**Background**

A rental firm hires out mobile robots to warehouses for peak seasons. Each robot drives to a shelf, where a worker reads a screen, scans the item and drops it into a bin. The worker does the picking; the robot carries, shows and checks. Units move from customer to customer, are knocked by pallets and feet, and must go out again quickly. Cost matters, but so does a long hire life: this is a middle-priced product. The yearly volume is 300.

**Goals**

- Carry 50 kg in twelve of the firm's open-front bins, each 245 x 165 x 112 mm, with room beside them for a carton standing on a 150 x 100 mm base.
- Keep all bins between 300 and 950 mm above the floor, open to one worker standing behind the robot.
- Drive at 1.5 m/s and run for 8 hours on a charge.
- Recharge unattended in 8 hours at the existing dock, whose two contacts stand 72 mm above the floor and 60 mm apart.
- Show work on a screen centred 1000 to 1250 mm above the floor, with a tilt set by hand.
- Let one person change the battery with hand keys in 15 minutes.

**Constraints**

- At most 750 mm long, 750 mm wide and 1450 mm high, with a mass of at most 60 kg empty.
- Turn on the spot within a circle of 1000 mm.
- Indoor concrete floors, ramps of 1 in 20, and sills of 10 mm, also loaded and from a standstill.
- Stop from full speed before reaching a person in its path.
- An emergency stop that can be struck from every side.
- No cables that hands or goods can catch.

---

**What the floor and the load ask**

I size the drive at the limits: 60 kg of robot and 50 kg of goods. A 1 in 20 ramp asks 110 x 9.81 x 0.05 = 54 N. Accelerating at 1 m/s² asks another 110 N, so the tyres must give 164 N for short spells. For shocks I assume 3 g at a wheel.

The energy budget is a mean draw of 85 W, or 680 Wh in 8 hours.

**Turning inside one metre**

Two driven wheels on one line turn the robot on the spot. Driving at the tail would leave the middle free, but with the wheels on the rear castors' line, 225 mm back, the nose would swing 589 mm from the turning centre, a circle of 1178 mm. So the driven wheels stand in the middle, with two castors ahead and two behind. The farthest point is then a rear bin corner at 446 mm, which gives a circle of 892 mm.

**Keeping six wheels on an uneven floor**

Six wheels on a rigid frame would leave the driven pair hanging over a dip. Each driven wheel therefore shares a rocker with a rear castor. The pivot lies 126 mm behind the wheel and 99 mm ahead of the castor, so weight on the pivot presses both down. The bins' load, centred 165 mm behind the axle, lies close to the pivots.

A spring adds grip. Wire of 4 mm, a mean diameter of 30 mm and five coils give 19 N/mm, and 10 mm of squeeze gives 190 N. I estimate 160 N on each tyre empty and 255 N loaded. At a friction of 0.5 the loaded pair holds 255 N, or about 200 N with the castors turned forward, against the 164 N needed. That is for standing level; a start takes weight off the tyres and has to be gentler, as worked out at the end.

The front castors have sprung links with 8 mm of travel each way. Polyurethane buffers end the rockers' swing, at about 2 mm down and 11 mm up at the wheel.

The rockers are milled from 6061 aluminium; 300 of each hand a year do not pay for casting tools. A 3 g bump is 765 N, or 96 N m at the pivot. The castor, with its wheels turned back to 125 mm behind the pivot, balances that with 771 N. The section that bends hardest, 40 x 14 mm, lies 84 mm ahead of those wheels and sees 65 N m, or 50 MPa, where 6061-T6 yields at about 240 MPa.

**Motors that leave room for the battery**

A geared motor on the axle line would have 85 mm between tyre and tub, and the rocker takes 40 mm of that. A longer one would run into the tub, where the battery ends only 14 mm ahead of that line. I put a direct-drive motor inside each 200 mm wheel instead. At 143 rpm it gives 1.5 m/s. Two motors of 6 N m give 120 N at the tyres continuously, and 15 N m peaks give 300 N. The drive supplies 15 A per wheel and 30 A at peak, against the 8 and 20 A that these torques need.

Two 6203 bearings stand on either side of the tyre's middle. A 6 N m spring-applied brake on each axle holds 120 N in all, over twice the ramp's pull. The axle's flats are squeezed under a cap, so reversing does not make them knock.

**A low steel tub and a single mast**

The body is a tub of folded 2.5 mm steel, welded to 6 mm beams at both ends. Laser cutting and folding need no tools of their own. The battery, 25.6 V and 30 Ah, stands upright in the tub ahead of the axle and balances the bins behind it.

Posts at the tray's corners would stand in the worker's way. One mast at the front leaves the tail open. It is a 150 x 65 mm aluminium extrusion, with slots for the brackets and a hollow for the cables. A 10 mm plate bolts it to the tub.

**Carrying the bins**

Three tiers of four bins start at 371 mm and end at 831 mm. A strip 211 mm deep between the tray's front edge and the bins' lips takes the carton.

Hanging the tray from the mast alone would put 490 N x 355 mm = 174 N m on slot screws 24 mm apart in height, which is 7.2 kN. Two posts on the deck remove that moment. They carry 581 N together, and the mast end only holds the tray down with 91 N.

The rear tray rail carries two thirds of the load, 82 N per bin column. That gives 17.5 N m at its inner screw. Counting only the 13.4 mm left beside the countersink, the stress is 54 MPa in 6061, and 163 MPa in a 3 g bump, still below yield.

**Covers and mouldings at 300 a year**

The large covers are 3 mm thermoformed ABS, trimmed on a router. Injection moulds half a metre wide would cost too much at this volume. The forms need draft and generous radii, and the screw holes have play for the sheet's shrinkage. Small pieces with bosses, such as the head shells and brow, are moulded in PC-ABS. The status lens is printed in translucent resin.

**The worker's side**

A 10.1 inch touch computer sits above the bins, with a barcode reader beside it. The head tilts from 20 to 30 degrees on friction washers. Four rubbing faces, a friction of 0.15, 970 N and a mean radius of 8.6 mm hold 5 N m. The head, estimated at 1.7 kg and 65 mm out, asks 1.1 N m.

**Stopping for people**

A safety lidar in the nose watches 1.6 m ahead at full speed. Braking at 1 m/s² takes 1.13 m, which leaves about 0.3 s for the system to react. At 0.1 m/s the robot relies on a switching edge across the nose, with 20 mm of stroke. A safety relay reads lidar, edge and stop bar, has the wheels braked, and then cuts motor torque and closes the brakes.

**Cables, assembly and service**

The mast's cables are tied to a folded spine on the bench and slide in with it. Motor leads leave through the hollow axles and swing in a free bend to the drive.

The tub is welded and coated first. Rockers with their wheels, castors, electronics, mast, head and covers follow. The battery goes in almost last, through a hatch under the tray. Four screws free the rack, two the hatch lid and two the battery strap.

**Check against the brief**

- Payload and bins: met at 50 kg by calculation, spread evenly over the bins; twelve bins and the carton fit.
- Bin heights: met, 371 to 831 mm.
- Speed: met by motor rating, 1.5 m/s.
- Running time: 90% of 768 Wh lasts 8.1 hours at 85 W. The margin is thin and the mean draw is an estimate; to be tested. A pack that has lost 2% of its capacity falls short, so a larger one or a lower draw has to be worked out.
- Charging: 30 Ah at 5 A takes 6 hours, and longer by whatever the electronics draw meanwhile; to be tested. Eight hours leave them 1.25 A, or 32 W, but computer, screen, lidar and cameras are rated at 38 W, so some must be switched off at the dock. The contacts match the dock's height and spacing, but lie 26 mm behind the bumper's face; whether the dock reaches them is to be tested.
- Size: met, 663 x 660 x 1285 mm.
- Mass: the budget is 45 kg, but the pieces add up to about 51 kg. Both are under 60 kg; to be weighed.
- Turning circle: met, 892 mm.
- Ramps: the motors and brakes suffice, but the tyres only for loaded starts of up to 0.2 m/s² uphill, at an assumed friction of 0.5; to be tested. At the ramp's foot the front castors rise 10 mm before the driven wheels do, which unloads the tyres; to be tested. The sprung links yield only 8 mm of that, so they need more travel.
- Sills: missed from a standstill when loaded. I estimate 370 N for 10 mm against 300 N of peak drive, so the robot must take such a sill rolling, at a speed still to be found by trial. Larger castors would not fit under the covers. The tyres slip at 255 N, so stronger motors would not help. Will the buyer accept a rolling start, or pay for larger castors with a new frame and covers? The second must be tried before it is sold: starting against the sill, the 200 mm tyres need a friction of √(100² - 90²) / 90 = 0.48, and the 0.5 is only assumed.
- Stopping before a person: to be tested ahead, missed behind. Should the motors fail to brake, the spring brakes alone need 110 x 1.5² / (2 x (120 - 54)) = 1.9 m down a 1 in 20 ramp, beyond the 1.6 m watched, so a lower speed must be set there. Nothing looks backward, so the robot reverses only at 0.1 m/s. That can still pin the worker there, so a switching edge must cross the tail too, standing out past the bins, for which 87 mm of length are free, or 72 mm at the bins' full width if the turning circle is to hold. It must sit low enough to meet a shoe before the castors do. A carrier that clears their swing and bears a foot, and the wiring to the relay, have to be worked out. The model that follows still lacks every change I ask for here; these changes, the tests and the pricing named in this list and the buyer's answer on sills hold up its release.
- Emergency stop: met from the front and both sides. From behind, the head hides the bar and the worker must reach round it; missed there. A second stop button must sit beside the screen, in series with the bar. The bar's kind of switch reaches 47 mm behind its panel and the head has 31 mm inside, so a flatter one has to be found and its wires led past the tilt.
- Screen: met, centred at 1109 to 1119 mm over its tilt.
- Battery change: eight screws; the 15 minutes are to be tested.
- Cables: met; they run inside the mast and covers.
- Knocks, hire life and turnaround: not shown. Blows from pallets and feet on covers and tray, wear of tyres, castors and pivots, and the time to ready a robot for its next customer are to be tested.
- Cost: not costed; the parts and the work must be priced before release.

Two more trade-offs remain. Loaded, and with the castors turned forward, the robot has little reserve against tipping backward on steep slopes. Anything steeper than 1 in 20 must be barred in its map at each new site. Starting uphill on 1 in 20 it does not tip. To be careful I take the robot as 45 kg over the axle and 350 mm up, and the goods as 50 kg, 165 mm behind the axle and 600 mm up; the rear castors then stand 199 mm behind it. The weight holds the nose down with 9.81 x (45 x 0.199 + 50 x 0.034) = 105 N m. At 1 m/s², slope and start lift it with (9.81 x 0.05 + 1) x (45 x 0.35 + 50 x 0.6) = 68 N m. But the front castors' springs still press on the floor with about 60 N, 450 mm ahead of the rear castors' wheels, and take 27 N m of what is left. That puts only about 50 N on the tyres, which hold 25 N of the 142 N needed. So starts must be held to 0.7 m/s² on the level, where the control board still allows 1 m/s², and, by the map, to 0.2 m/s² up ramps: then 32 N m lift the nose, the front springs take 37 N m with 82 N, and the tyres bear about 180 N and hold 90 N against 66 N. With a flat battery the brakes cannot be released, so it must be dragged. Hauled by the head with locked wheels it could topple onto someone, so the release button needs a socket for an outside 24 V supply. Its place, its return wire and a way to keep the flat battery from drawing on that supply have to be worked out.

design.py (build123d, millimetres) builds the pieces and their assembly, and ends with product, the parts list, where each made piece names the folder of its shop programs. Its other words: bodies: what moves as one, the first standing still; joins: how the copies of a body hold; joints: a tree, each at 0 in the pose drawn; holds_by: the pair that keeps a setting, or hand, or load; stops: copies that meet at the end of a range; rolls: how it runs on the floor; springs: their two ends; order: each copy with the way it comes from, and how far; show: about six seconds of the product at work; along: threaded on before the wire is fixed; bends: pressed aside as the other moves; carries: the load of its use; yearly: how many are made in a year; spec: the ratings, loads, sizes and flows of such a product; drives: what moves each axis; tools: tool points with their payload; harnesses: wires and cables with their ends, holds and runs, cut to length; tolerances: datums, sizes and fits that matter, by piece. Part 1 of 4:

FILE: design.py
"""Warehouse picking mobile robot. The mast end (-x) is the front; the origin lies on the floor between the drive wheels."""

import functools
import math

from build123d import *


SIDES = (-1, 1)  # left, right
CLEAR = {3: 3.4, 4: 4.5, 5: 5.5, 6: 6.6, 8: 9}  # clearance holes by thread
TAP_DRILL = {3: 2.5, 4: 3.3, 5: 4.2, 6: 5, 8: 6.8}
CLINCH = {3: 4.2, 4: 5.4, 5: 6.4, 6: 8.75, 8: 10.5}  # holes for clinch nuts
STEEL, THIN, WALL, SKIN = 2.5, 2, 2.5, 3  # frame sheet, bracket sheet, mouldings, thermoformed covers

# Base covers
PLAN = [(288, 0, 800), (262, 212, 110), (130, 235, 400), (-175, 235, 78), (-245, 70, 200)]  # half outline: x, y, radius
PLAN_Z, PLAN_DRAFT, COVER_HOLE, LIDAR_HOLE = 150, 2, 5.5, 58
TOP_Z, SHOULDER_Z, SHOULDER_R, SHOULDER_FALL, CROWN_SLOPE, TAIL_RAMP = 294, 275, 16, 1.6, 18, 90
TOP_EDGE = [(-260, 248), (-186, 248), (-166, 232), (-150, 186, 12), (-98, 186, 20), (-54, 223, 20), (54, 223, 20), (98, 186, 20), (175, 186, 20), (228, 255, 20), (300, 255)]  # x, z, radius
WAIST_IN, WAIST_TOP = 5, 264
WAIST_EDGE = [(-260, 146), (-110, 146), (-90, 180), (-48, 217), (48, 217), (90, 180), (112, 141), (183, 141), (235, 211), (300, 211)]
WAIST_OPENING = [(218, 139, 11), (-196, 139, 11), (-228, 83), (-270, 83)]
TAIL_ROWS = [(53, 238, 221, 201, 230), (95, 258, 239, 208, 233), (150, 276, 257, 214, 236), (222, 288, 267, 218, 239)]  # z, tail x, corner x and y, half width
TAIL_EDGE = [(114, 145, 12), (183, 145, 20), (233, 216, 20), (300, 216)]
TAIL_NOTCH = [(188, 45), (214, 84, 20), (300, 84)]
TAIL_OPENING = 184  # half width of the opening for the castors
APRON_ROWS = [  # z and half outline of the front cover
    (58, [(-90, 238), (-160, 236), (-225, 222), (-282, 193), (-312, 148), (-328, 100), (-336, 52), (-338, 0)]),
    (87, [(-90, 237), (-152, 236), (-208, 223), (-257, 193), (-290, 148), (-321, 98), (-334, 51), (-336, 0)]),
    (116, [(-90, 237), (-144, 236), (-192, 224), (-229, 193), (-260, 146), (-307, 92), (-330, 49), (-333, 0)]),
    (145, [(-90, 236), (-136, 236), (-176, 224), (-203, 192), (-228, 142), (-283, 82), (-320, 46), (-327, 0)])]
APRON_LOW, APRON_TOP = APRON_ROWS[0][0], APRON_ROWS[-1][0]
APRON_EDGE = [(-400, APRON_LOW), (-100, APRON_LOW), (-111, 92), (-114, 130), (-130, 150)]
APRON_OPENING = [(-90, 108), (-228, 108, 11)]
CHARGE_NOTCH = [(98, 52), (56, 98)]  # y, z
BUMPER_AT, BUMPER_R, BUMPER_END, BUMPER_Z = (-176, 58), 160, 105, 49  # centre, radius and last angle of the carrier's rim at each corner, and its height
BUMPER_H, BUMPER_FOOT, BUMPER_WALL, BUMPER_STROKE = 16, 6, 2, 20  # it is flat before a cover is touched
CARRIER_W, CARRIER_T, CARRIER_SCREWS = 12, 4, [(-185, 200), (-296, 56)]
BROW_PLAN = [(-200, 84), (-285, 84, 60), (-333, 66, 16)]
BROW_SIDE = [(-345, 190), (-345, 244), (-292, 254, 30), (-262, 282, 25), (-190, 286), (-190, 190)]
BROW_LOW, BROW_END, BROW_CAMERA_X = 212, -242, -319
BROW_KEEP = [(-400, BROW_LOW), (BROW_END, BROW_LOW), (BROW_END - 5, 300), (-400, 300)]
BROW_BOSSES, BROW_SCREWS = [(-312, s * 59) for s in SIDES], [(s * 56, 184) for s in SIDES]
BROW_T, BROW_ROOT, BROW_FOOT = 5, 70, 154  # its bracket: thickness, half width at the bend, lower edge
MAST_NOTCH = [(-300, -77), (-188, -77, 6), (-188, 77, 6), (-300, 77)]
HATCH = [(68, 104, 12), (-54, 104, 4), (-54, 138, 12), (-84, 138, 12), (-84, 104, 4), (-132, 104, 12)]  # over the battery, its strap and the fuses
LID, LID_T = (-138, 74, -144, 144, 24), 2  # under the tray
EYE_AT, EYE_Z = (-211, 150), 196  # middle of the flat between the front's two radii
EYE_OUTLINE = [(-64, -47, 8), (135, -47), (135, -15), (87, -15, 6), (74, 32, 12), (46, 49, 12), (-40, 49, 12), (-64, 26, 12)]
EYE_END, LENS_T, GUIDE_T = -112, 2.5, 2
GUIDE_OUTLINE, GUIDE_W = [(-32, -39, 10), (-4, -39, 20), (34, -12, 14), (34, 12, 14), (-4, 39, 20), (-32, 39, 10)], 8
EYE_LEDS = [(x, s * y) for s in SIDES for x, y in ((-28, 9), (-28, 27), (-16, 35), (1, 30.5), (15, 20.5), (28.5, 8.5))]  # behind the light guide
EYE_BOARD, EYE_SCREWS, EYE_PLUG = (68, 80), [(-10, s * 19) for s in SIDES], (12, 0)
TAIL_LENS_Y, TAIL_LENS_Z, TAIL_LENS_H, TAIL_BOARD_X, TAIL_BOARD_Y = 184, 236, 22, 256, 62
LIGHT_BOARD, LIGHT_SCREWS, LIGHT_LEDS, LIGHT_PLUG, LIGHT_GAP, LIGHT_HOLE = (76, 22), [(-33, 0), (21, 0)], [(-20, 0), (-6, 0), (8, 0)], 31, 10, 9

# Chassis
PAN_Y, PAN_LOW, PAN_TOP, PAN_FLANGE = 105, 60, 257, 135
PAN_X, FLOOR_X = (-190, 215), (-128, 94)
BEAM_LOW, BEAM_TOP = 96, 102
FRONT_BEAM = [(-130, 195, 6), (-192, 214, 10), (-245, 135, 15), (-245, 82, 10), (-296, 78, 10), (-316, 46, 8)]
FRONT_WINDOW = [(-145, 118, 8), (-145, 168, 8), (-198, 148, 8), (-198, 118, 8)]
REAR_BEAM = [(217, 106, 4), (168, 106, 3), (168, 180, 8), (155, 208, 8), (114, 213, 6), (114, 186, 6), (104, 180, 6), (104, 98, 6), (114, 92, 6)]
BULKHEAD_X, BULKHEAD_END = -219, -172
FLANGE_Y = 122  # line of the screws in the pan's flanges
DECK_TOP, DECK_PLAN = 261, [(215, 150, 20), (185, 172, 20), (-83, 172, 10)]
DECK_OPENINGS = [(-120, 64, 104), (125, 195, 98), (-120, -53, 138)]  # from x, to x, half width: over the battery and the boards, the relay, and the battery's strap
DECK_SCREWS = [(x, s * FLANGE_Y) for x in (-25, 65, 200) for s in SIDES]
COVER_SCREWS = [(x, s * FLANGE_Y) for x in (-44, 100) for s in SIDES]  # the front two also hold the lid
WAIST_SCREWS = [(x, s * 158) for x in (-68, 50, 165) for s in SIDES]
TAIL_SCREWS = [(x, s * y) for x, y in ((124, 203), (149, 195)) for s in SIDES]
APRON_SCREWS = [(x, s * y) for x, y in ((-182, 168), (-140, 185)) for s in SIDES]
CASTOR_X, CASTOR_Y, FRONT_CASTOR_Y = 225, 120, 112
CASTORS = [(x, s * y) for x, y in ((-CASTOR_X, FRONT_CASTOR_Y), (CASTOR_X, CASTOR_Y)) for s in SIDES]
CASTOR_D, CASTOR_H, CASTOR_TRAIL, CASTOR_TRACK, CASTOR_STEM, CASTOR_HOLE = 75, 86, 26, 41, 30, 10.5
LINK_X, LINK_Z, LINK_SWING, LINK_STOP = -6, CASTOR_D / 2 - BEAM_LOW, 14, 12  # the front castors' wheels trail on a sprung link, 8 mm each way
LINK_SPRING_X, LINK_SPRING_D, LINK_SPRING_L, LINK_SEAT = 22, 16, 36, 9
GROMMET_AT, LEAD_SLOT_AT, LEAD_SLOT = (44, 232), (6, 119), (40, 82, 12)
BULKHEAD_SLOT, BULKHEAD_SLOTS_Z = (44, 22, 8), (125, 226)
WALL_TIES = [(-120, 226), (-50, 226), (100, 232)]
LOOM_TIES_X, LOOM_TIES_Z = (-100, -30), (196, 216, 236)  # three looms pass the battery on each wall

# Drive wheels; w runs outward along the axle from the middle of the tyre
TYRE_D, TYRE_W, TRACK, RIM_D, DISC_D, LOOP_ANGLE = 200, 46, 426, 172, 146, 28
AXLE_Z = TYRE_D / 2
AXLE_D, AXLE_STUB, AXLE_FLATS, AXLE_END, STUB_END = 17, 16, 14, -95, -38  # the seal's lip passes the stub's flats untouched
HUB_BORE, HUB_IN, HUB_FACE, HUB_RECESS = 152, -19, 25, 20
HUB_WELL, HUB_FLOOR, HUB_BOSS, BOSS_ENDS, BEAD_W = 144, 16, 52, (5, 23), HUB_RECESS + 0.9
HUB_SCREW_R, HUB_SCREW_COUNT, HUB_THREAD = 81, 6, (4, 10, 13)
BEARING_D, BEARING_W, BALL_CIRCLE, BALL_D, BEARINGS_AT = 40, 12, 29, 6.75, (-23, 6)  # 6203
SEAT_D, SPIGOT_D = BEARING_D - 0.03, HUB_BORE - 0.04  # the outer rings turn, so their seats are 40 P6
SEAL_D, SEAL_AT, NECK_D, NECK_FLATS, NECK_END, FLATS_END = 30, -32, 40, 36, -33, -27
STATOR_D, STATOR_TEETH, MAGNETS, STACK = 134.6, 27, 30, (-11, 9)
HALL_ANGLES, HALL_SIZE = [360 * k / STATOR_TEETH for k in (17, 20, 23)], (1.5, 4, 4)  # every third slot: 120 electrical degrees apart
BRAKE_D, BRAKE_BACK = 90, -52
SHIM_RING_D, SHIM_RING_OUTER, SHIM_RING_T = AXLE_D, 24, 1  # DIN 988, between the axle's collar and the outer bearing

# Suspension
# Each arm is a rocker with a drive wheel ahead and a rear castor behind, so the payload presses on both; its origin is the middle of the axle's seat
# It rests on its droop buffer, through which the rear castor props the body against rearing; the front castors' springs follow ramps and dips
ARM_Y, ARM_W, ARM_NOSE, ARM_Z, ARM_TAIL_W, ARM_CRANK = 141, 40, -29, (-30.5, -0.5), 22, (178, 215)
PIVOT_X, PIVOT_Z, PIN_D, BUSH_D = 126, -19, 12, 14
ARM_RELIEF, ARM_RELIEF_Z = (98, 172), -8  # under the rear beam
ARM_STEPS = [(167, -22), (205, CASTOR_H - AXLE_Z)]  # from x, up to z: over the castor's wheels, and its seat
ARM_CASTOR = (CASTOR_X, CASTOR_Y - ARM_Y)
CLAMP_L, CLAMP_Z, SEAT_W = 58, (-17, -0.5), AXLE_STUB + 0.2
CLAMP_SCREWS = [(a * 19, b * 11) for a in SIDES for b in SIDES]
CLAMP_THREAD = (4, 10, 13)  # size, thread and drilled depth; the hollow stub bears the screws' whole preload, so they are no larger
BLOCK_X, BLOCK_W, BLOCK_Z, FORK_Z, FORK_W = (-21, 21), 66, (-21, BEAM_LOW - AXLE_Z - PIVOT_Z), -15.5, 42.3  # about the pivot
BLOCK_SCREWS = [(a * 13, b * 27) for a in SIDES for b in SIDES]
PIN_L, PIN_PLAY, CLIP_AT, CLIP_GROOVE, CLIP_W = BLOCK_W + 7, 0.04, BLOCK_W / 2 + 0.1, 11.5, 1.1  # grooves to DIN 471
SPRING_X, SPRING_D, SPRING_WIRE, SPRING_FITTED, SPRING_FREE, SPRING_COILS = 68, 34, 4, 59, 69, 5  # 190 N: each tyre bears 160 N empty and 255 N with 50 kg in the bins
SPRING_SEAT, GUIDE_HOLE, GUIDE_BOLT = -3.5, 16, 100
BRACKET_T, BRACKET_NOSE, BRACKET_LEG, BRACKET_HOLE = 5, -24, 36, 8.2  # the spring's upper seat, from the spring's axis; its leg stands on the rear beam's front edge
BRACKET_FOOT, BRACKET_RELIEF = 22, 25  # the foot's weld keeps clear of the beam's threads and of its seam with the wall
SPRING_TOP = AXLE_Z + SPRING_SEAT + SPRING_FITTED
BUMP_L, DROOP_L, SWING = 56, 12, (-1, 5)  # the wheel goes 2 down and 11 up, with either buffer squeezed by about 700 N

# Mast; its section lies about its own middle
MAST_X, MAST_DEEP, MAST_W, MAST_LOW, KNEE_Z, LEAN, UPPER_L = -222.5, 65, 150, 267, 900, 9, 145
MAST_BACK = MAST_DEEP / 2
MAST_HALF = [(MAST_BACK, MAST_W / 2, 4), (-20, MAST_W / 2, 14), (-MAST_BACK, 58, 10)]
PANEL_W, PANEL_T, TAPE_T, SLOT_COVER_T = 98, 2, 0.5, 1.5  # the panel's thickness includes its tape
PORTS = [(x, s * 63) for x in (-14, 13) for s in SIDES]
PORT_THREAD = 24
SLOT_Y = 60  # slots of 8 for M6 slot nuts
FOOT_PLAN = [(-160, 72, 15), (-130, 107, 10), (-85, 107, 3), (-85, 135, 3), (-190, 135, 5), (-190, 75, 5), (-243, 75, 14), (-255, 58, 10)]
FOOT_SCREWS = [(x, s * FLANGE_Y) for x in (-177, -137, -97) for s in SIDES]
MAST_FACE_SCREWS = [(s * 35, 818) for s in SIDES]  # y, z
FOOT_WINDOW = (-215, -196, -46, 46, 8)
SPINE_Z, SPINE_Y, SPINE_T, SPINE_POST = (271, 878), 46, 1, (7.1, 6)  # the cables' carrier in the mast, and its clinch standoffs
SPINE_X, SPINE_SCREWS = MAST_X + MAST_BACK - WALL - SPINE_POST[1], MAST_FACE_SCREWS + [(y, 280) for y, _ in MAST_FACE_SCREWS]
SPINE_TIES_Y, SPINE_TIES_Z = (-30, -10, 10, 30), range(305, 866, 140)
TOP_THREAD, TOP_WELL, TOP_SLEEVE = 16, 14, 10  # for the screws of the mast's top; sleeves keep their preload off the plastic
WINDOW_AT, WINDOW_SIZE = 72, (50, 112)
MAST_CAMERA_HOLE, MAST_CABLE_HOLE = (-14, 14, 25, 119, 5), (-42, 42, 105, 137, 8)  # y and length along the upper mast
CAMERA, CAMERA_SCREWS = (90, 25, 25), (-22.5, 22.5)

# Cap, stop bar and head bracket
CAP_SIDE = [(-196, 950), (-220, 1110, 12), (-177, 1110, 8), (-168, 1068, 8), (-113, 1068, 10), (-98, 1110, 10), (30, 1108), (30, 950)]
CAP_EDGE = [(-300, 976), (-111, 976, 10), (-88, 1050, 10), (2, 1050), (-8, 1085), (-34, 1125)]
CAP_NOTCH, TOP_CAMERA_X = [(74.5, 960), (69.8, 1052), (48.2, 1052), (46, 1091.5, 4)], -207  # for the cheeks and the camera: y, z
CAP_SCREWS, CAP_PULL = [(-155, s * 19) for s in SIDES], 10  # the mould opens 10 degrees forward
STOP_X, STOP_LOW, STOP_SIZE, STOP_TRAVEL, BRIDGE_TOP = -141, 1078, (52, 136, 62), 5, 1065.5
STOP_GUIDES, STOP_BUSH, STOP_SEAT = [(0, s * 31) for s in SIDES], (10, 12, 20), 22  # two bushes on each guide post, and the height of the plunger's seat in the bar
STOP_POST_D, STOP_POST_L, STOP_COLLAR, STOP_POST_THREAD = 9.7, 55, (15, STOP_LOW - BRIDGE_TOP - STOP_TRAVEL - 0.3), (5, 12, 16)  # the collars take a blow 0.3 past the stroke
STOP_PILOT, STOP_PILOT_L, STOP_PILOT_PLAY = 8, 2, 0.04  # the posts stand in reamed holes of the bridge
CHEEK_Y, CHEEK_SCREWS, CHEEK_TIES = 45.5, (97, 130), [(-172, 1022), (-82, 1078)]
BRIDGE_X, BRIDGE_SCREWS = (-212, -122), [(-185, 1053), (-140, 1053)]
LINER_LINE, LINER_T, LINER_W, LINER_SCREWS = [(-197, 978), (-113, 978), (-90, 1052), (-6, 1052)], 1.5, 138, (18, 58)
DRIVER_NOTCH = (53, 80, 33, 49, 3)  # in the liner's tab, in line with the cheek's lower screw
CONTROLS_V, SWITCH_Y, RESET_Y, RELEASE_Y = 20, 28, 0, -28  # main switch, reset and brake release on the liner's slope
TILT_AT, TILT_RANGE, TILT_PIN_R, TILT_SLOT_W = (-32, 1078), 10, 17, 7.2  # the heads of two screws stop in slots of the cheeks
YOKE_Y, YOKE_H, YOKE_SCREWS = 44, 36, [(a * 31, b * 11) for a in SIDES for b in SIDES]

# Head; u runs across the face, v up it and w out of it
HEAD_AT, HEAD_TILT, HEAD_PARTING, HEAD_BACK = (25, 0, 1120), 20, -12, -36
HEAD_OUTLINE = [(0, -170, 500), (104, -162, 12), (112, -128, 6), (160, -128, 10), (160, 156, 40), (0, 170, 700), (-160, 156, 40), (-160, -156, 48)]
POD_OUTLINE, POD_H = [(100, -128.5, 8), (167, -128.5, 8), (167, 2, 12), (100, 2, 12)], 14
POD_WINDOW = (126, 144, -118, -70, 6)
HANDLE_SLOT, FACE_RECESS, FACE_GROOVE = (18, 190, 8.5, -126, 4), (30, 92, 10, 127, 62), (150, 2, 0.9, 0, 121)  # width, length, radius, u, v
RECESS_DEEP, GROOVE_DEEP = 6, 0.6
SCREEN_V, SCREEN, BEZEL, TABLET = -12, (136, 217), (154, 238), (162, 246, 12)
GASKET_T, TABLET_W, TABLET_HOLE, TABLET_SCREWS = 1.5, -3.6, 3.8, [(a * 72, SCREEN_V + b * 115) for a in SIDES for b in SIDES]
HEAD_SCREWS = [(s * 96, v) for v in (130, 40) for s in SIDES] + [(-96, -50), (-110, -122), (-50, -144), (60, -144)]
SCANNER_U, SCANNER_V, SCANNER_SIZE, SCANNER_SCREWS = 135, -146, (46, 78, 21), (-106, -82)
HEAD_TOWERS = HEAD_SCREWS + [(SCANNER_U, v) for v in SCANNER_SCREWS]
HEAD_BOARD, HEAD_BOARD_V, HEAD_BOARD_W, HEAD_BOARD_SCREWS = (110, 44), 136, -27, (-50, 50)
SPEAKER_V, SPEAKER_D, ANTENNAS = -120, 36, [(s * 86, 86) for s in SIDES]
HEAD_CABLE_HOLE, HEAD_PLATE_T, TIE_MOUNT_V = (40, 20, 6), 3, 35
LENS_W, LENS_TOP, LENS_LOW, LENS_WALL, LENS_DRAFT = 60, 178, {1: 125, -1: 140}, 2, 3  # it reaches down the face (1) and the back (-1)
LENS_LUG_TOP = 163.6  # under the shells' top wall

# Tray and bins
TRAY_X, TRAY_W, TRAY_TOP, TRAY_T = (-160, 256), 660, 371, 3
RAILS, RAIL_SIZE, RAIL_Y = (-110, 85, 205), (25, 520, 12), 58
RAIL_SCREWS = [(x, s * RAIL_Y) for x in RAILS for s in SIDES]
RAIL_LOW = TRAY_TOP - TRAY_T - RAIL_SIZE[2]
TRAY_ARM_LOW, TRAY_ARM_SCREWS, RAIL_SINK, POST_W, POST_L, POST_SCREW = 300, (311, 335), 11.6, 16, 84, (112, 335)
TRAY_ARM_SLOT = (72, 10, 4.5, -136, 318)  # length, height, radius, x, z
RACK_BRACKET, RACK_FRONT_SCREWS = (27, 20), [(-173, s * SLOT_Y) for s in SIDES]  # reach and width; the screws stand open between mast and tray
POSTS = [(POST_SCREW[0], s * (MAST_W / 2 + 0.3 + POST_W / 2)) for s in SIDES]  # 0.3 outside the arms, clear of the line to the mast's screws
TOP_HOLES = [(COVER_SCREWS, COVER_HOLE), (POSTS, 25)]
POST_THREAD, POST_HOLE = (5, 14, 18), 5.8  # size, thread and drilled depth in the foot, and the hole across the head
BIN_X, BIN_PITCH, BIN_H, BIN_LIP, TIER = 56, 165, 112, 5, 174
BIN_SIDE = [(0, 0), (205, 0), (243, 30), (245, 48), (188, BIN_H), (0, BIN_H)]
BIN_YS = [(k - 1.5) * BIN_PITCH for k in range(4)]
BIN_SOCKETS = [(x, s * (BIN_PITCH / 2 - 8)) for x in (13, 165) for s in SIDES]
TRAY_SCREWS = [(x, s * BIN_PITCH) for x in RAILS for s in SIDES]
BIN_SCREWS = [(x, y) for x in RAILS[1:] for y in BIN_YS]
CARTON, CARTON_AT = (150, 100, 268), (-25, -272)

# Electrics
BATTERY_X, BATTERY_SIZE, BATTERY_PAD_T, SIDE_PAD_T = -69, (110, 168, 188), 6, 25
LIDAR_PLATE_T, CHARGE_T, SLEEVE_D, CONTACT_THREAD = 5, 4, 6, (4, 7.5, 9)
BATTERY_LOW = PAN_LOW + STEEL + THIN
STRAP_W, STRAP_H, STRAP_Y, SIDE_PAD_Z = 26, 14, 132, 150
STRAP_SCREWS = [(BATTERY_X, s * FLANGE_Y) for s in SIDES]
PLATE_GROMMETS = [(116, -19), (116, 76)]
SHELF_TOP, SHELF_TIES = 91, [(66, s * 38) for s in SIDES]
PLATE_X, PLATE_LOW, PLATE_SCREWS = (-8, 212), 168, [(112, 181), (198, 181)]
PLATE_Y, PLATE_NOSE_Y, PLATE_FLANGE_X = PAN_Y - STEEL - 0.5, 96, 60  # its flanges clear the walls, and its nose the walls' grommets
BOARD_Z, BOARD_T = PLATE_LOW + THIN + 8, 1.6
POWER_AT, POWER_BOARD, CONTROL_AT, CONTROL_BOARD = (48, -47), (104, 96), (48, 52), (90, 80)
DIN_X, RELAY_Y, RELAY_W, DIN_L = 171, 30, 67.5, 104
DIN_SCREWS = [(0, s * 44) for s in SIDES]
CHARGE_HOLE, BUMPER_HOLE = (-197, -34), (-197, 34)
DRIVE_X, DRIVE_SIZE, DRIVE_SCREWS = 167, (94, 124, 33), [(a * 38, b * 69) for a in SIDES for b in SIDES]
COMPUTER_X, COMPUTER_SIZE, COMPUTER_SCREWS = -156, (44, 130, 78), [(a * 13, b * 73) for a in SIDES for b in SIDES]
LIDAR_X, LIDAR_SCREWS, LIDAR_PLATE_SCREWS = -283, [(a * 20, 0) for a in SIDES], [(0, s * 39) for s in SIDES]
CHARGE_X, CHARGE_SCREWS, CONTACT_AT, CONTACT_SIZE, CONTACT_SCREWS = -322, [(-304, s * 24) for s in SIDES], (30, 72), (46, 12, 12), (-14, 14)
FAN_AT, FAN_SIZE, FAN_HOLES = (160, 138), 50, 40
FAN_SCREWS = [(FAN_AT[0] + a * FAN_HOLES / 2, FAN_AT[1] + b * FAN_HOLES / 2) for a in SIDES for b in SIDES]


LOW = (Align.CENTER, Align.CENTER, Align.MIN)
HIGH = (Align.CENTER, Align.CENTER, Align.MAX)
CUT = Mode.SUBTRACT


def tan(degrees):
    return math.tan(math.radians(degrees))


def polar(radius, degrees):
    return radius * math.cos(math.radians(degrees)), radius * math.sin(math.radians(degrees))


def outline(corners):
    """A face from its corners: (x, y), or (x, y, radius) where it is rounded."""
    points, legs, edges = [Vector(c[0], c[1]) for c in corners], [], []
    for k, (p, c) in enumerate(zip(points, corners)):
        a, b = (points[k - 1] - p).normalized(), (points[(k + 1) % len(points)] - p).normalized()
        r, half = c[2] if len(c) > 2 else 0, math.acos(max(-1, min(1, a.dot(b)))) / 2
        legs.append((p + a * (r / math.tan(half)), p + (a + b).normalized() * (r / math.sin(half) - r), p + b * (r / math.tan(half))) if r else (p, p, p))
    for (start, middle, end), (following, _, _) in zip(legs, legs[1:] + legs[:1]):
        if (end - start).length > 1e-6:
            edges.append(Edge.make_three_point_arc(start, middle, end))
        if (following - end).length > 1e-6:
            edges.append(Edge.make_line(end, following))
    face = Face(Wire(edges))
    return face if face.normal_at().Z > 0 else outline(corners[::-1])


def mirrored_y(half):
    return half + [(x, -y, *r) for x, y, *r in half[::-1] if y]


def mirrored_x(half):
    return half + [(-x, y, *r) for x, y, *r in half[::-1] if x]


def prism(face, axis, low, high, taper=0):
    """A face extruded from low to high. Its coordinates are (y, z) along "x", (x, z) along "y" and (x, y) along "z"."""
    plane, way = {"x": (Plane.YZ, 1), "y": (Plane.XZ, -1), "z": (Plane.XY, 1)}[axis]
    with BuildPart() as solid:
        with BuildSketch(plane.offset(way * low)):
            add(outline(face) if isinstance(face, list) else face)
        extrude(amount=way * (high - low), taper=taper)
    return solid.part


def oblong(x0, x1, y0, y1, radius=0):
    return [(x0, y0, radius), (x1, y0, radius), (x1, y1, radius), (x0, y1, radius)]


def block(x0, x1, y0, y1, z0, z1, radius=0):
    return prism(oblong(x0, x1, y0, y1, radius), "z", z0, z1)


def rods(centres, d, axis, low, high, taper=0):
    """Round bars at the centres, to add as bosses or to cut as holes."""
    with BuildSketch() as circles:
        with Locations(*centres):
            Circle(d / 2)
    return prism(circles.sketch, axis, low, high, taper)


def turned(profile):
    """A profile of (radius, z) revolved about z."""
    with BuildPart() as solid:
        with BuildSketch(Plane.XZ):
            add(outline(profile))
        revolve(axis=Axis.Z)
    return solid.part


def folded(line, t, radius=None):
    """The section of a sheet of thickness t, bent at an inner radius of t unless one is given; the metal lies left of the line."""
    points, r = [Vector(*p) for p in line], radius or t
    ways = [(b - a).normalized() for a, b in zip(points, points[1:])]
    near, far = [], []
    for p, a, b in zip(points, ways[:1] + ways, ways + ways[-1:]):
        q, turn = p + Vector(-a.Y - b.Y, a.X + b.X) * (t / (1 + a.dot(b))), a.cross(b).Z
        radii = (0, 0) if abs(turn) < 1e-9 else (r + t, r) if turn > 0 else (r, r + t)
        near.append((p.X, p.Y, radii[0]))
        far.append((q.X, q.Y, radii[1]))
    return near + far[::-1]


def beyond(edge, z):
    """The side view between a trimmed edge and the height z."""
    return [*edge, (edge[-1][0], z), (edge[0][0], z)]


def flange(start, end, height, t):
    """A flange bent up from the edge start-end of a flat sheet whose outline runs anticlockwise."""
    a, b = Vector(*start[:2]), Vector(*end[:2])
    along = (b - a).normalized()
    with BuildPart() as bent:
        with BuildSketch(Plane(origin=b, x_dir=(along.Y, -along.X), z_dir=-along)):
            add(outline(folded([(-1, 0), (2 * t, 0), (2 * t, height)], t)))
        extrude(amount=(b - a).length)
    return bent.part


def centred(width, height, radius=0, x=0, y=0):
    return oblong(x - width / 2, x + width / 2, y - height / 2, y + height / 2, radius)


def grown(corners, amount):
    with BuildSketch() as sketch:
        add(outline(corners))
        if amount:
            offset(amount=amount, kind=Kind.INTERSECTION)
    return sketch.sketch


def ring(bore, d, low, high):
    return turned(oblong(bore / 2, d / 2, low, high))


def tapped(d, thread, drilled):
    """A blind tapped hole from z = 0 upward, with the drill's point."""
    r = TAP_DRILL[d] / 2
    return turned([(0, 0), (d / 2, 0), (d / 2, thread), (r, thread), (r, drilled), (0, drilled + 0.6 * r)])


def double_d(d, flats):
    with BuildSketch() as sketch:
        Circle(d / 2)
        Rectangle(2 * d, flats, mode=Mode.INTERSECT)
    return sketch.sketch


def hexagon(flats):
    return [polar(flats / math.sqrt(3), 60 * k) for k in range(6)]


def shifted(points, dx, dy=0):
    return [(x + dx, y + dy) for x, y in points]


def corner_holes(size):
    return [(a * (size[0] / 2 - 5), b * (size[1] / 2 - 5)) for a in SIDES for b in SIDES]


def facing(point, z, x=None):
    """A place whose z axis points along z."""
    return Plane(origin=point, z_dir=z, x_dir=x).location


# Places of the sub-assemblies
FLIP = Rot(180, 0, 0)
UPPER_MAST = Pos(MAST_X, 0, KNEE_Z) * Rot(0, -LEAN, 0)
HEAD = Pos(HEAD_AT) * Rot(0, -HEAD_TILT, 0) * facing((0, 0, 0), (1, 0, 0), (0, 1, 0))
_, TILT_V, TILT_W = (HEAD.inverse() * Pos(TILT_AT[0], 0, TILT_AT[1])).position
HUB_SCREWS = [polar(HUB_SCREW_R, 360 * k / HUB_SCREW_COUNT) for k in range(HUB_SCREW_COUNT)]
LINER_WAY = (Vector(*LINER_LINE[2]) - Vector(*LINER_LINE[1])).normalized()
LINER = facing((LINER_LINE[1][0], 0, LINER_LINE[1][1]), (LINER_WAY.Y, 0, -LINER_WAY.X), (0, 1, 0))
LINER_HOLES = [(s * 59, v) for s in SIDES for v in LINER_SCREWS]


def axle_place(side):
    return facing((0, side * TRACK / 2, AXLE_Z), (0, side, 0), (-side, 0, 0))


def eye_place(side):
    """On the waist band in the middle of an eye: x toward the robot's side, z outward."""
    along = (Vector(*PLAN[3][:2]) - Vector(*PLAN[4][:2])).normalized()
    out = Vector(-along.Y, along.X)
    p = Vector(*PLAN[4][:2])
    p += along * (Vector(*EYE_AT) - p).dot(along) - out * (WAIST_IN + (EYE_Z - PLAN_Z) * tan(PLAN_DRAFT))
    return facing((p.X, side * p.Y, EYE_Z), (out.X, side * out.Y, tan(PLAN_DRAFT)), (along.X, side * along.Y, 0))


def eye_board_place(side):
    return eye_place(side) * Pos(0, 0, -LIGHT_GAP)


def tail_board_place(side):
    return facing((TAIL_BOARD_X, side * TAIL_BOARD_Y, TAIL_LENS_Z), (1, 0, 0), (0, -side, 0))


LIGHTS = [(eye_board_place(s), EYE_LEDS, EYE_SCREWS) for s in SIDES] + [(tail_board_place(s), LIGHT_LEDS, LIGHT_SCREWS) for s in SIDES]


# Base covers


def plan(inset, z, shorter=0):
    """The base's outline at the height z, inset from the white skin and shorter at the tail."""
    return grown(mirrored_y([(x - shorter * (x > 0), y, r) for x, y, r in PLAN]), -inset - (z - PLAN_Z) * tan(PLAN_DRAFT))


@functools.cache
def top_skin(inset, low):
    """Skirt, shoulder and crown; the shoulder falls toward the tail."""
    crown = (TOP_Z - SHOULDER_Z) / tan(CROWN_SLOPE)
    with BuildLine() as side:
        FilletPolyline((0, low), (0, SHOULDER_Z), (crown, TOP_Z), radius=SHOULDER_R)
    meridian, count = side.wire(), 24
    with BuildPart() as skin:
        for k in range(count + 1):
            p, along = meridian @ (k / count), meridian % (k / count)
            fall = SHOULDER_FALL * min((p.Y - low) / (SHOULDER_Z - low), 1) * max(1 - p.X / crown, 0)
            shorter = TAIL_RAMP * (p.X / crown) ** 2
            p += Vector(along.Y, -along.X) * inset if k < count else Vector(tan(CROWN_SLOPE / 2), -1) * inset
            with BuildSketch(Plane.XY.offset(p.Y).rotated((0, round(fall, 4), 0))):
                add(plan(p.X + 0.01, p.Y, shorter))
        loft()
    return skin.part


@functools.cache
def waist_skin(inset, low):
    with BuildPart() as skin:
        add(prism(plan(WAIST_IN + inset, low), "z", low, WAIST_TOP - inset, PLAN_DRAFT))
        fillet(skin.faces().sort_by(Axis.Z)[-1].edges(), 12 - inset)
    return skin.part


@functools.cache
def tail_skin(inset):
    with BuildPart() as skin:
        for z, tail, x, y, half in TAIL_ROWS:
            with BuildSketch(Plane.XY.offset(z)):
                add(grown(mirrored_y([(tail, 0, 800), (x, y, 110), (x - 135, half, 400), (10 - z / 10, half, 30)]), -1.04 * inset))
        loft()
        if inset:
            split(bisect_by=Plane.XY.offset(TAIL_ROWS[0][0] + inset))
        fillet(skin.faces().sort_by(Axis.Z)[0].edges(), 7 - inset)
    return skin.part


@functools.cache
def apron_skin(inset):
    rings = [[Vector(x, y, z) for x, y in mirrored_y(half)] for z, half in APRON_ROWS]
    rings.insert(0, [a + (a - b) * 0.7 for a, b in zip(*rings[:2])])
    with BuildPart() as skin:
        for ring, under, over in zip(rings, rings[:1] + rings, rings[1:] + rings[-1:]):
            curve, points = Edge.make_spline(ring), []
            for k in range(41):
                p, along = curve @ (k / 40), curve % (k / 40)
                inward = Vector(-along.Y, along.X)
                rise = Edge.make_spline(over) @ (k / 40) - Edge.make_spline(under) @ (k / 40)
                p += inward * (inset * math.hypot(1, rise.dot(inward) / rise.Z))
                points.append((p.X, p.Y))
            with BuildSketch(Plane.XY.offset(ring[0].Z)):
                with BuildLine():
                    Spline(*points)
                    Line(points[-1], points[0])
                make_face()
        loft()
        if inset:
            split(bisect_by=Plane.XY.offset(APRON_ROWS[-1][0] - inset), keep=Keep.BOTTOM)
        fillet(skin.faces().sort_by(Axis.Z)[-1].edges().sort_by(Edge.length)[-1], 5 - inset)
    return skin.part


def mast_room():
    """The mast's outline with 1 mm of air."""
    return Pos(MAST_X, 0) * prism(grown(mirrored_y(MAST_HALF), 1), "z", 200, 400)


def make_top_cover():
    with BuildPart() as cover:
        add(top_skin(0, 180))
        add(top_skin(SKIN, 170), mode=CUT)
        add(prism(beyond(TOP_EDGE, 100), "y", -300, 300), mode=CUT)
        add(prism(MAST_NOTCH, "z", 200, 400), mode=CUT)
        add(prism(mirrored_y(HATCH), "z", 280, 300), mode=CUT)
        add([rods(centres, d, "z", 280, 300) for centres, d in TOP_HOLES], mode=CUT)
    return cover.part


def make_battery_lid():
    with BuildPart() as lid:
        add(prism(oblong(*LID), "z", 0, LID_T))
        add(rods(COVER_SCREWS[:2], COVER_HOLE, "z", 0, LID_T), mode=CUT)
    return lid.part


def make_waist_band():
    with BuildPart() as band:
        add(waist_skin(0, 130))
        add(waist_skin(SKIN, 120), mode=CUT)
        add(prism(beyond(WAIST_EDGE, 100), "y", -300, 300), mode=CUT)
        add(prism(mirrored_y(WAIST_OPENING), "z", 100, 300), mode=CUT)
        add(rods(WAIST_SCREWS, COVER_HOLE, "z", 250, 300), mode=CUT)
        for place, lamps, screws in LIGHTS:  # for the lamps and the lenses' bosses
            add(place * rods(lamps + screws, LIGHT_HOLE, "z", 0, 30), mode=CUT)
    return band.part


def make_rear_cover():
    with BuildPart() as cover:
        add(tail_skin(0))
        add(prism(beyond(TAIL_EDGE, 0), "y", -300, 300), mode=Mode.INTERSECT)
        add(tail_skin(SKIN), mode=CUT)
        add(prism(beyond(TAIL_NOTCH, 30), "y", -300, 300), mode=CUT)
        add(block(0, 300, -TAIL_OPENING, TAIL_OPENING, 30, TAIL_NOTCH[-1][1]), mode=CUT)
        add(rods(TAIL_SCREWS, COVER_HOLE, "z", 40, 60), mode=CUT)
    return cover.part


def make_front_cover():
    with BuildPart() as cover:
        add(apron_skin(0))
        add(prism(beyond(APRON_EDGE, 200), "y", -300, 300), mode=Mode.INTERSECT)
        add(apron_skin(SKIN), mode=CUT)
        add(prism(mirrored_y(APRON_OPENING), "z", 120, 200), mode=CUT)
        add(prism(mirrored_x(CHARGE_NOTCH), "x", -400, -290), mode=CUT)
        add(rods([(LIDAR_X, 0)], LIDAR_HOLE, "z", 130, 200), mode=CUT)
        add(rods(APRON_SCREWS, COVER_HOLE, "z", 130, 200), mode=CUT)
    return cover.part


def on_bumper(radius, degrees):
    return Vector(*BUMPER_AT) + Vector(*polar(radius, degrees))


def bow(radius):
    """A line round both front corners and straight across the nose."""
    right = [on_bumper(radius, a) for a in (BUMPER_END, 90 + BUMPER_END / 2, 180)]
    left = [Vector(p.X, -p.Y) for p in right[::-1]]
    return Wire([Edge.make_three_point_arc(*right), Edge.make_line(right[-1], left[0]), Edge.make_three_point_arc(*left)])


def make_bumper():
    """A hollow rubber switching edge, whose foot clips over the carrier's rim."""
    tip, half = BUMPER_STROKE + 2 * BUMPER_WALL, BUMPER_H / 2
    with BuildPart() as edge:
        with BuildSketch(Plane(Pos(on_bumper(BUMPER_R, BUMPER_END)) * Rot(0, 0, BUMPER_END) * Rot(90, 0, 0))):
            add(outline(mirrored_y([(tip, half, 7), (-BUMPER_FOOT, half, 1)])))
            add(outline(oblong(-BUMPER_FOOT, 0, -CARRIER_T / 2, CARRIER_T / 2)), mode=CUT)
            add(outline(centred(BUMPER_STROKE, BUMPER_H - 2 * BUMPER_WALL, 5, tip / 2)), mode=CUT)
        sweep(path=bow(BUMPER_R))
    return edge.part


def make_bumper_carrier():
    """A bow round the castors' sweep; it leads a blow into the front beam, past the cover."""
    middle = BUMPER_R - CARRIER_W / 2
    roots = [tuple(on_bumper(middle, a))[:2] for a in (BUMPER_END, 180)]
    with BuildPart() as carrier:
        with BuildSketch():
            SlotArc(bow(middle), CARRIER_W)
            for root, foot in zip(mirrored_y(roots), mirrored_y(CARRIER_SCREWS)):
                SlotCenterPoint((Vector(*root) + Vector(*foot)) / 2, foot, CARRIER_W)
            with Locations(*mirrored_y(CARRIER_SCREWS)):
                Circle(CARRIER_W / 2 + 2)
                Circle(CLEAR[6] / 2, mode=CUT)
        extrude(amount=CARRIER_T / 2, both=True)
    return carrier.part


def lens_blank(proud):
    """All that lies behind a face which stands proud of the waist band."""
    return prism(plan(WAIST_IN - proud, 100), "z", 100, 300, PLAN_DRAFT)


def lens(window, places, screws):
    """A lens that lies on the waist band within a window, with two bosses for each light board."""
    with BuildPart() as part:
        add(lens_blank(LENS_T))
        add(window, mode=Mode.INTERSECT)
        add(lens_blank(0), mode=CUT)
        for place in places:
            add(place * rods(screws, 6, "z", 0, 30, -1) & lens_blank(1))
            add(place * rods(screws, 2.4, "z", 0, LIGHT_GAP - 0.5, 0.7), mode=CUT)
    return part.part


def make_left_eye_lens():
    """Built in the eye's own frame."""
    window = eye_place(-1) * prism(EYE_OUTLINE, "z", 5, -90, -1) & block(-300, EYE_END, -300, 0, 0, 300)
    with BuildPart() as part:
        add(eye_place(-1).inverse() * lens(window, [eye_board_place(-1)], EYE_SCREWS))
    return part.part


def make_right_eye_lens():
    with BuildPart() as part:
        add(make_left_eye_lens())
        mirror(about=Plane.XZ, mode=Mode.REPLACE)
    return part.part


def make_tail_lens():
    return lens(prism(centred(2 * TAIL_LENS_Y, TAIL_LENS_H, 6, y=TAIL_LENS_Z), "x", 150, 300), [tail_board_place(s) for s in SIDES], LIGHT_SCREWS)


def make_light_guide():
    with BuildPart() as guide:
        with BuildSketch():
            add(outline(GUIDE_OUTLINE))
            add(grown(GUIDE_OUTLINE, -GUIDE_W), mode=CUT)
        extrude(amount=GUIDE_T)
    return guide.part


@functools.cache
def brow_skin(inset):
    with BuildPart() as skin:
        add(prism(grown(mirrored_y(BROW_PLAN), -inset), "z", 200, 300, 2))
        add(prism(grown(BROW_SIDE, -inset), "y", -100, 100), mode=Mode.INTERSECT)
        crown = skin.faces().filter_by(lambda f: f.normal_at().Z > 0.3)
        fillet([e for f in crown for e in f.edges() if sum(e in g.edges() for g in crown) == 1 and e.center().X < -205], 8 - inset)
    return skin.part


def brow_notch():
    return prism(mirrored_x([(48, 205), (46, BROW_LOW + CAMERA[1] + 0.5, 4)]), "x", -370, -320)


def make_brow():
    with BuildPart() as brow:
        add(brow_skin(0))
        add(brow_skin(WALL), mode=CUT)
        add(rods(BROW_BOSSES, 5.6, "z", BROW_LOW, 300, -0.7) & brow_skin(1))
        add(prism(BROW_KEEP, "y", -100, 100), mode=Mode.INTERSECT)
        add(rods(BROW_BOSSES, 2.4, "z", BROW_LOW, BROW_LOW + 9, 0.7), mode=CUT)
        add(mast_room(), mode=CUT)
        add(brow_notch(), mode=CUT)
    return brow.part


def make_brow_bracket():
    """The brow's black underside, which carries its camera and bears a foot."""
    low, front = BROW_LOW - BROW_T, BULKHEAD_X - BROW_T
    with BuildPart() as bracket:
        add(prism(folded([(-250, low), (front, low), (front, BROW_FOOT)], BROW_T, 1.5 * BROW_T), "y", -BROW_ROOT, BROW_ROOT))
        add(prism(mirrored_y([(BROW_END, 82, 3), (-285, 82, 60), (-331, 65, 16)]), "z", low, BROW_LOW))
        add(rods(BROW_BOSSES + [(BROW_CAMERA_X, y) for y in CAMERA_SCREWS], CLEAR[3], "z", low, BROW_LOW), mode=CUT)
        add(rods(BROW_SCREWS, CLEAR[5], "x", front, BULKHEAD_X), mode=CUT)
    return bracket.part


def make_charge_plate():
    with BuildPart() as plate:
        add(prism(folded([(-294, BEAM_LOW), (CHARGE_X, BEAM_LOW), (CHARGE_X, APRON_LOW)], CHARGE_T), "y", -44, 44))
        add(prism(mirrored_x([(89, APRON_LOW, 2), (64, 85, 4)]), "x", CHARGE_X, CHARGE_X + CHARGE_T))
        add(rods(CHARGE_SCREWS, CLEAR[4], "z", 90, 100), mode=CUT)
        add(rods([(s * CONTACT_AT[0] + y, CONTACT_AT[1]) for s in SIDES for y in CONTACT_SCREWS], SLEEVE_D + 0.3, "x", -330, -310), mode=CUT)
    return plate.part


def make_charge_contact():
    with BuildPart() as contact:
        add(prism(centred(*CONTACT_SIZE[1:], 1, y=CONTACT_SIZE[2] / 2), "x", -CONTACT_SIZE[0] / 2, CONTACT_SIZE[0] / 2))
        add([Pos(x, 0) * tapped(*CONTACT_THREAD) for x in CONTACT_SCREWS], mode=CUT)
    return contact.part


# Chassis


def tie_slots(centres, axis, low, high):
    """Two slots with a bridge between them at each centre, for a cable tie round wires that run along x."""
    return [prism(centred(7, 3.5, 1, x, y + s * 5), axis, low, high) for x, y in centres for s in SIDES]

def make_right_pan_half():
    """Wall, flange and half the floor; the halves are welded along the middle."""
    lip = PAN_TOP - STEEL
    with BuildPart() as pan:
        add(prism(folded([(0, PAN_LOW), (PAN_Y, PAN_LOW), (PAN_Y, lip), (PAN_FLANGE, lip)], STEEL), "x", *PAN_X))
        add([block(-300, FLOOR_X[0], -200, 200, 0, BEAM_TOP), block(FLOOR_X[1], 300, -200, 200, 0, BEAM_TOP)], mode=CUT)
        add(prism(centred(*LEAD_SLOT, *LEAD_SLOT_AT), "y", -120, 120), mode=CUT)  # motor and brake leads
        add(rods([GROMMET_AT], 20, "y", -120, 120), mode=CUT)
        add(rods(PLATE_SCREWS, CLEAR[4], "y", -120, 120), mode=CUT)
        add(tie_slots(WALL_TIES + [(x, z) for x in LOOM_TIES_X for z in LOOM_TIES_Z], "y", -120, 120), mode=CUT)
        add([prism(centred(6, 44 - abs(u) * 0.9, 2.5, FAN_AT[0] + u, FAN_AT[1]), "y", -120, 120) for u in range(-18, 19, 9)], mode=CUT)  # cooling air, in and out
        add(rods(FAN_SCREWS, CLINCH[4], "y", 0, 120), mode=CUT)
        for centres, d in ((DECK_SCREWS + STRAP_SCREWS, CLINCH[5]), (COVER_SCREWS, COVER_HOLE), (FOOT_SCREWS, CLINCH[6])):
            add(rods(centres, d, "z", lip, PAN_TOP), mode=CUT)
    return pan.part


def make_left_pan_half():
    with BuildPart() as pan:
        add(make_right_pan_half())
        mirror(about=Plane.XZ, mode=Mode.REPLACE)
    return pan.part


def block_screws():
    return [(PIVOT_X + x, s * ARM_Y + y) for s in SIDES for x, y in BLOCK_SCREWS]


def beam(half, holes, window=None):
    with BuildPart() as plate:
        add(prism(mirrored_y(half), "z", BEAM_LOW, BEAM_TOP))
        for centres, d in holes:
            add(rods(centres, d, "z", BEAM_LOW, BEAM_TOP), mode=CUT)
        if window:
            add([prism([(x, s * y, r) for x, y, r in window], "z", BEAM_LOW, BEAM_TOP) for s in SIDES], mode=CUT)
    return plate.part


def make_front_beam():
    return beam(FRONT_BEAM, [(CASTORS[:2], CASTOR_HOLE), (mirrored_y(CARRIER_SCREWS), 6), (APRON_SCREWS + CHARGE_SCREWS + shifted(COMPUTER_SCREWS, COMPUTER_X), 4),
                             (shifted(LIDAR_PLATE_SCREWS, LIDAR_X), 5), (shifted(LIDAR_SCREWS, LIDAR_X), 10), ([CHARGE_HOLE, BUMPER_HOLE], 20)], FRONT_WINDOW)


def make_rear_beam():
    return beam(REAR_BEAM, [(block_screws(), 6), (TAIL_SCREWS + shifted(DRIVE_SCREWS, DRIVE_X), 4)])


def make_bulkhead():
    y = PAN_Y - STEEL
    with BuildPart() as wall:
        add(prism(folded([(BULKHEAD_END, y), (BULKHEAD_X, y), (BULKHEAD_X, -y), (BULKHEAD_END, -y)], STEEL), "z", BEAM_TOP, PAN_TOP))
        add([prism(centred(*BULKHEAD_SLOT, y=z), "x", -230, -200) for z in BULKHEAD_SLOTS_Z], mode=CUT)  # lidar and camera cables
        add(rods(BROW_SCREWS, CLINCH[5], "x", -230, -200), mode=CUT)
    return wall.part


def make_spring_bracket():
    """An angle between the pan's wall and the rear beam; its leg leads the force of spring and buffers back to the pivot."""
    reach, back, low = ARM_Y - PAN_Y, BRACKET_LEG + BRACKET_T, BEAM_TOP - SPRING_TOP
    with BuildPart() as bracket:
        add(prism(folded([(back, low), (back, BRACKET_T), (BRACKET_NOSE, BRACKET_T)], BRACKET_T, 1.5 * BRACKET_T), "y", -reach, reach))
        add(prism(mirrored_x([(BRACKET_FOOT / 2, low), (reach, low + BRACKET_RELIEF), (reach, BRACKET_T)]), "x", BRACKET_NOSE, back), mode=Mode.INTERSECT)
        add(rods([(0, 0)], BRACKET_HOLE, "z", 0, BRACKET_T), mode=CUT)
    return bracket.part


def make_battery_cradle():
    """Its shelf carries the ties of the motor leads."""
    front, back, low = BATTERY_X - BATTERY_SIZE[0] / 2 - 3, BATTERY_X + BATTERY_SIZE[0] / 2 + 3, PAN_LOW + STEEL
    with BuildPart() as cradle:
        add(prism(folded([(front, SHELF_TOP), (front, low), (back, low), (back, SHELF_TOP - THIN), (80, SHELF_TOP - THIN)], THIN), "y", -52, 52))
        add(tie_slots(SHELF_TIES, "z", 80, 100), mode=CUT)
    return cradle.part


def make_battery_strap():
    """A channel across the pan's flanges, screwed from above; nothing is tied to it."""
    front, back, top = BATTERY_X - STRAP_W / 2, BATTERY_X + STRAP_W / 2, PAN_TOP + STRAP_H
    with BuildPart() as strap:
        add(prism(folded([(front, top), (front, PAN_TOP), (back, PAN_TOP), (back, top)], THIN), "y", -STRAP_Y, STRAP_Y))
        add(rods(STRAP_SCREWS, CLEAR[6], "z", PAN_TOP, DECK_TOP), mode=CUT)
    return strap.part


def make_battery_pad():
    return prism(centred(18, 150, 3), "z", 0, BATTERY_PAD_T)


def make_side_pad():
    return prism(centred(60, 40, 3), "z", 0, SIDE_PAD_T)


def board_posts():
    return shifted(corner_holes(POWER_BOARD), *POWER_AT) + shifted(corner_holes(CONTROL_BOARD), *CONTROL_AT)


def make_electronics_plate():
    with BuildPart() as plate:
        add(prism(folded(mirrored_x([(-PLATE_Y, PLATE_LOW + 21), (-PLATE_Y, PLATE_LOW)]), THIN), "x", PLATE_FLANGE_X, PLATE_X[1]))
        add(block(PLATE_X[0], PLATE_FLANGE_X + 10, -PLATE_NOSE_Y, PLATE_NOSE_Y, PLATE_LOW, PLATE_LOW + THIN, 4))
        add(rods(PLATE_SCREWS, CLINCH[4], "y", -120, 120), mode=CUT)
        add(rods(board_posts(), CLINCH[3], "z", PLATE_LOW, PLATE_LOW + THIN), mode=CUT)
        add(rods(shifted(DIN_SCREWS, DIN_X, RELAY_Y), CLINCH[4], "z", PLATE_LOW, PLATE_LOW + THIN), mode=CUT)
        add(rods(PLATE_GROMMETS, 20, "z", PLATE_LOW, PLATE_LOW + THIN), mode=CUT)
    return plate.part


def make_deck():
    with BuildPart() as deck:
        add(prism(mirrored_y(DECK_PLAN), "z", PAN_TOP, DECK_TOP))
        add([block(x0, x1, -y, y, PAN_TOP, DECK_TOP, 15) for x0, x1, y in DECK_OPENINGS], mode=CUT)
        covered_screws = [p for p in board_posts() if p[0] > DECK_OPENINGS[0][1]]  # a driver reaches them through the deck
        for centres, d in ((DECK_SCREWS + POSTS, CLEAR[5]), (COVER_SCREWS + WAIST_SCREWS, 4), (covered_screws, 7)):
            add(rods(centres, d, "z", PAN_TOP, DECK_TOP), mode=CUT)
    return deck.part


def make_lidar_plate():
    with BuildPart() as plate:
        add(prism(mirrored_y([(30, 30, 4), (12, 49, 6), (-12, 49, 6), (-30, 30, 4)]), "z", 0, LIDAR_PLATE_T))
        add([rods(LIDAR_SCREWS, CLEAR[4], "z", 0, LIDAR_PLATE_T), rods(LIDAR_PLATE_SCREWS, CLEAR[5], "z", 0, LIDAR_PLATE_T)], mode=CUT)
    return plate.part


# Suspension


def bore(d, length):
    """A reamed hole along y, with its lead-in at the +y end."""
    return Rot(-90, 0, 0) * turned([(0, -length / 2), (d / 2, -length / 2), (d / 2, length / 2 - 0.5), (d / 2 + 0.5, length / 2), (0, length / 2)])


CLAMP_OUTLINE = centred(CLAMP_L, ARM_W, 3)
BLOCK_OUTLINE = oblong(*BLOCK_X, -BLOCK_W / 2, BLOCK_W / 2, 2)


def arm_outline(side):
    """Its tail is cranked inward to the castor."""
    (x, y), half, r = ARM_CASTOR, ARM_W / 2, ARM_TAIL_W / 2
    corners = [(ARM_NOSE, -half, 3), (ARM_CRANK[0], -half, 20), (ARM_CRANK[1], y - r, 20), (x + r, y - r, r), (x + r, y + r, r), (ARM_CRANK[0], half, 20), (ARM_NOSE, half, 3)]
    return [(u, side * v, radius) for u, v, radius in corners]


def make_right_suspension_arm():
    with BuildPart() as arm:
        add(prism(arm_outline(1), "z", *ARM_Z))
        Box(SEAT_W, ARM_W, AXLE_FLATS, mode=CUT)
        add(block(*ARM_RELIEF, -ARM_W, ARM_W, ARM_RELIEF_Z, 0), mode=CUT)
        add([block(x, CASTOR_X + ARM_TAIL_W, -ARM_W, ARM_W, ARM_Z[0], z) for x, z in ARM_STEPS], mode=CUT)
        add(rods([(SPRING_X, 0)], SPRING_D + 1, "z", SPRING_SEAT, 0), mode=CUT)
        add([rods([(SPRING_X, 0)], GUIDE_HOLE, "z", *ARM_Z), rods([ARM_CASTOR], CASTOR_HOLE, "z", *ARM_Z)], mode=CUT)
        add([Pos(*p, ARM_Z[1]) * FLIP * tapped(*CLAMP_THREAD) for p in CLAMP_SCREWS], mode=CUT)
        add([Pos(PIVOT_X, 0, PIVOT_Z) * turn * bore(BUSH_D, ARM_W) for turn in (Rot(), FLIP)], mode=CUT)
    return arm.part


def make_left_suspension_arm():
    with BuildPart() as arm:
        add(make_right_suspension_arm())
        mirror(about=Plane.XZ, mode=Mode.REPLACE)
    return arm.part


def make_axle_clamp():
    """It bears on the axle's flat, 1 mm clear of the arm."""
    with BuildPart() as clamp:
        add(prism(CLAMP_OUTLINE, "z", *CLAMP_Z))
        Box(SEAT_W, ARM_W, AXLE_FLATS, mode=CUT)
        add(rods(CLAMP_SCREWS, CLEAR[CLAMP_THREAD[0]], "z", *CLAMP_Z), mode=CUT)
    return clamp.part


def make_pivot_block():
    """A stirrup round the arm, screwed up against the rear beam on both sides of the pin."""
    with BuildPart() as fork:
        add(prism(BLOCK_OUTLINE, "z", *BLOCK_Z))
        add(block(*BLOCK_X, -FORK_W / 2, FORK_W / 2, FORK_Z, BLOCK_Z[1]), mode=CUT)
        add(rods(BLOCK_SCREWS, CLEAR[6], "z", *BLOCK_Z), mode=CUT)
        add([turn * bore(PIN_D, BLOCK_W) for turn in (Rot(), FLIP)], mode=CUT)
    return fork.part


def make_pivot_pin():
    with BuildPart() as pin:
        Cylinder((PIN_D - PIN_PLAY) / 2, PIN_L)
        chamfer(pin.edges().filter_by(GeomType.CIRCLE), 0.6)
        add([turn * ring(CLIP_GROOVE, 14, CLIP_AT, CLIP_AT + CLIP_W) for turn in (Rot(), FLIP)], mode=CUT)
    return pin.part


def make_pivot_bush():
    return turned([(PIN_D / 2, 1), (10, 1), (10, 0), (BUSH_D / 2, 0), (BUSH_D / 2, -11), (PIN_D / 2, -11)])


def make_circlip():
    with BuildPart() as clip:
        add(ring(CLIP_GROOVE, 16, 0, 1))
        add(block(0, 10, -1, 1, 0, 1), mode=CUT)
    return clip.part


def make_spring():
    return ring(SPRING_D - 2 * SPRING_WIRE, SPRING_D, 0, SPRING_FITTED)


def make_guide_bolt():
    with BuildPart() as bolt:
        add(turned([(0, 7), (8, 7), (8, 0), (5, 0), (5, -GUIDE_BOLT), (4, -GUIDE_BOLT), (4, -GUIDE_BOLT - 13), (0, -GUIDE_BOLT - 13)]))
        add(prism(hexagon(5), "z", 3, 7), mode=CUT)
    return bolt.part


def make_bump_stop():
    return ring(9.7, 22, 0, BUMP_L)


def make_droop_stop():
    return ring(9.7, 22, 0, DROOP_L)


# Drive wheels


def make_tyre():
    with BuildPart() as tyre:
        add(turned([(RIM_D / 2, HUB_IN), (RIM_D / 2 + 1, -TYRE_W / 2), (TYRE_D / 2, -TYRE_W / 2, 8), (TYRE_D / 2, TYRE_W / 2, 8), (RIM_D / 2, TYRE_W / 2)]))
        add([ring(TYRE_D - 4, TYRE_D + 2, w - 1.5, w + 1.5) for w in (-7, 7)], mode=CUT)
    return tyre.part


HUB_INSIDE = [(HUB_BORE / 2 + 0.5, HUB_IN), (HUB_BORE / 2, HUB_IN + 0.5), (HUB_BORE / 2, STACK[1] + 1), (HUB_WELL / 2, STACK[1] + 1), (HUB_WELL / 2, HUB_FLOOR),
              (HUB_BOSS / 2, HUB_FLOOR), (HUB_BOSS / 2, BOSS_ENDS[0]), (SEAT_D / 2 + 0.5, BOSS_ENDS[0]), (SEAT_D / 2, BOSS_ENDS[0] + 0.5), (SEAT_D / 2, 18), (17, 18), (17, 20), (0, 20)]
HUB_OUTSIDE = [(0, BOSS_ENDS[1]), (HUB_BOSS / 2, BOSS_ENDS[1]), (HUB_BOSS / 2, HUB_RECESS), (DISC_D / 2 + 0.8, HUB_RECESS), (DISC_D / 2 + 0.8, HUB_RECESS + 2), (DISC_D / 2 + 0.2, HUB_RECESS + 2),
               (DISC_D / 2 + 0.2, HUB_FACE - 0.5), (DISC_D / 2 + 0.7, HUB_FACE), (RIM_D / 2 - 1.5, HUB_FACE), (RIM_D / 2, HUB_FACE - 1.5), (RIM_D / 2, HUB_IN)]


def make_hub():
    with BuildPart() as hub:
        add(turned(HUB_INSIDE + HUB_OUTSIDE))
        add([Pos(*p, HUB_IN) * tapped(*HUB_THREAD) for p in HUB_SCREWS], mode=CUT)
    return hub.part
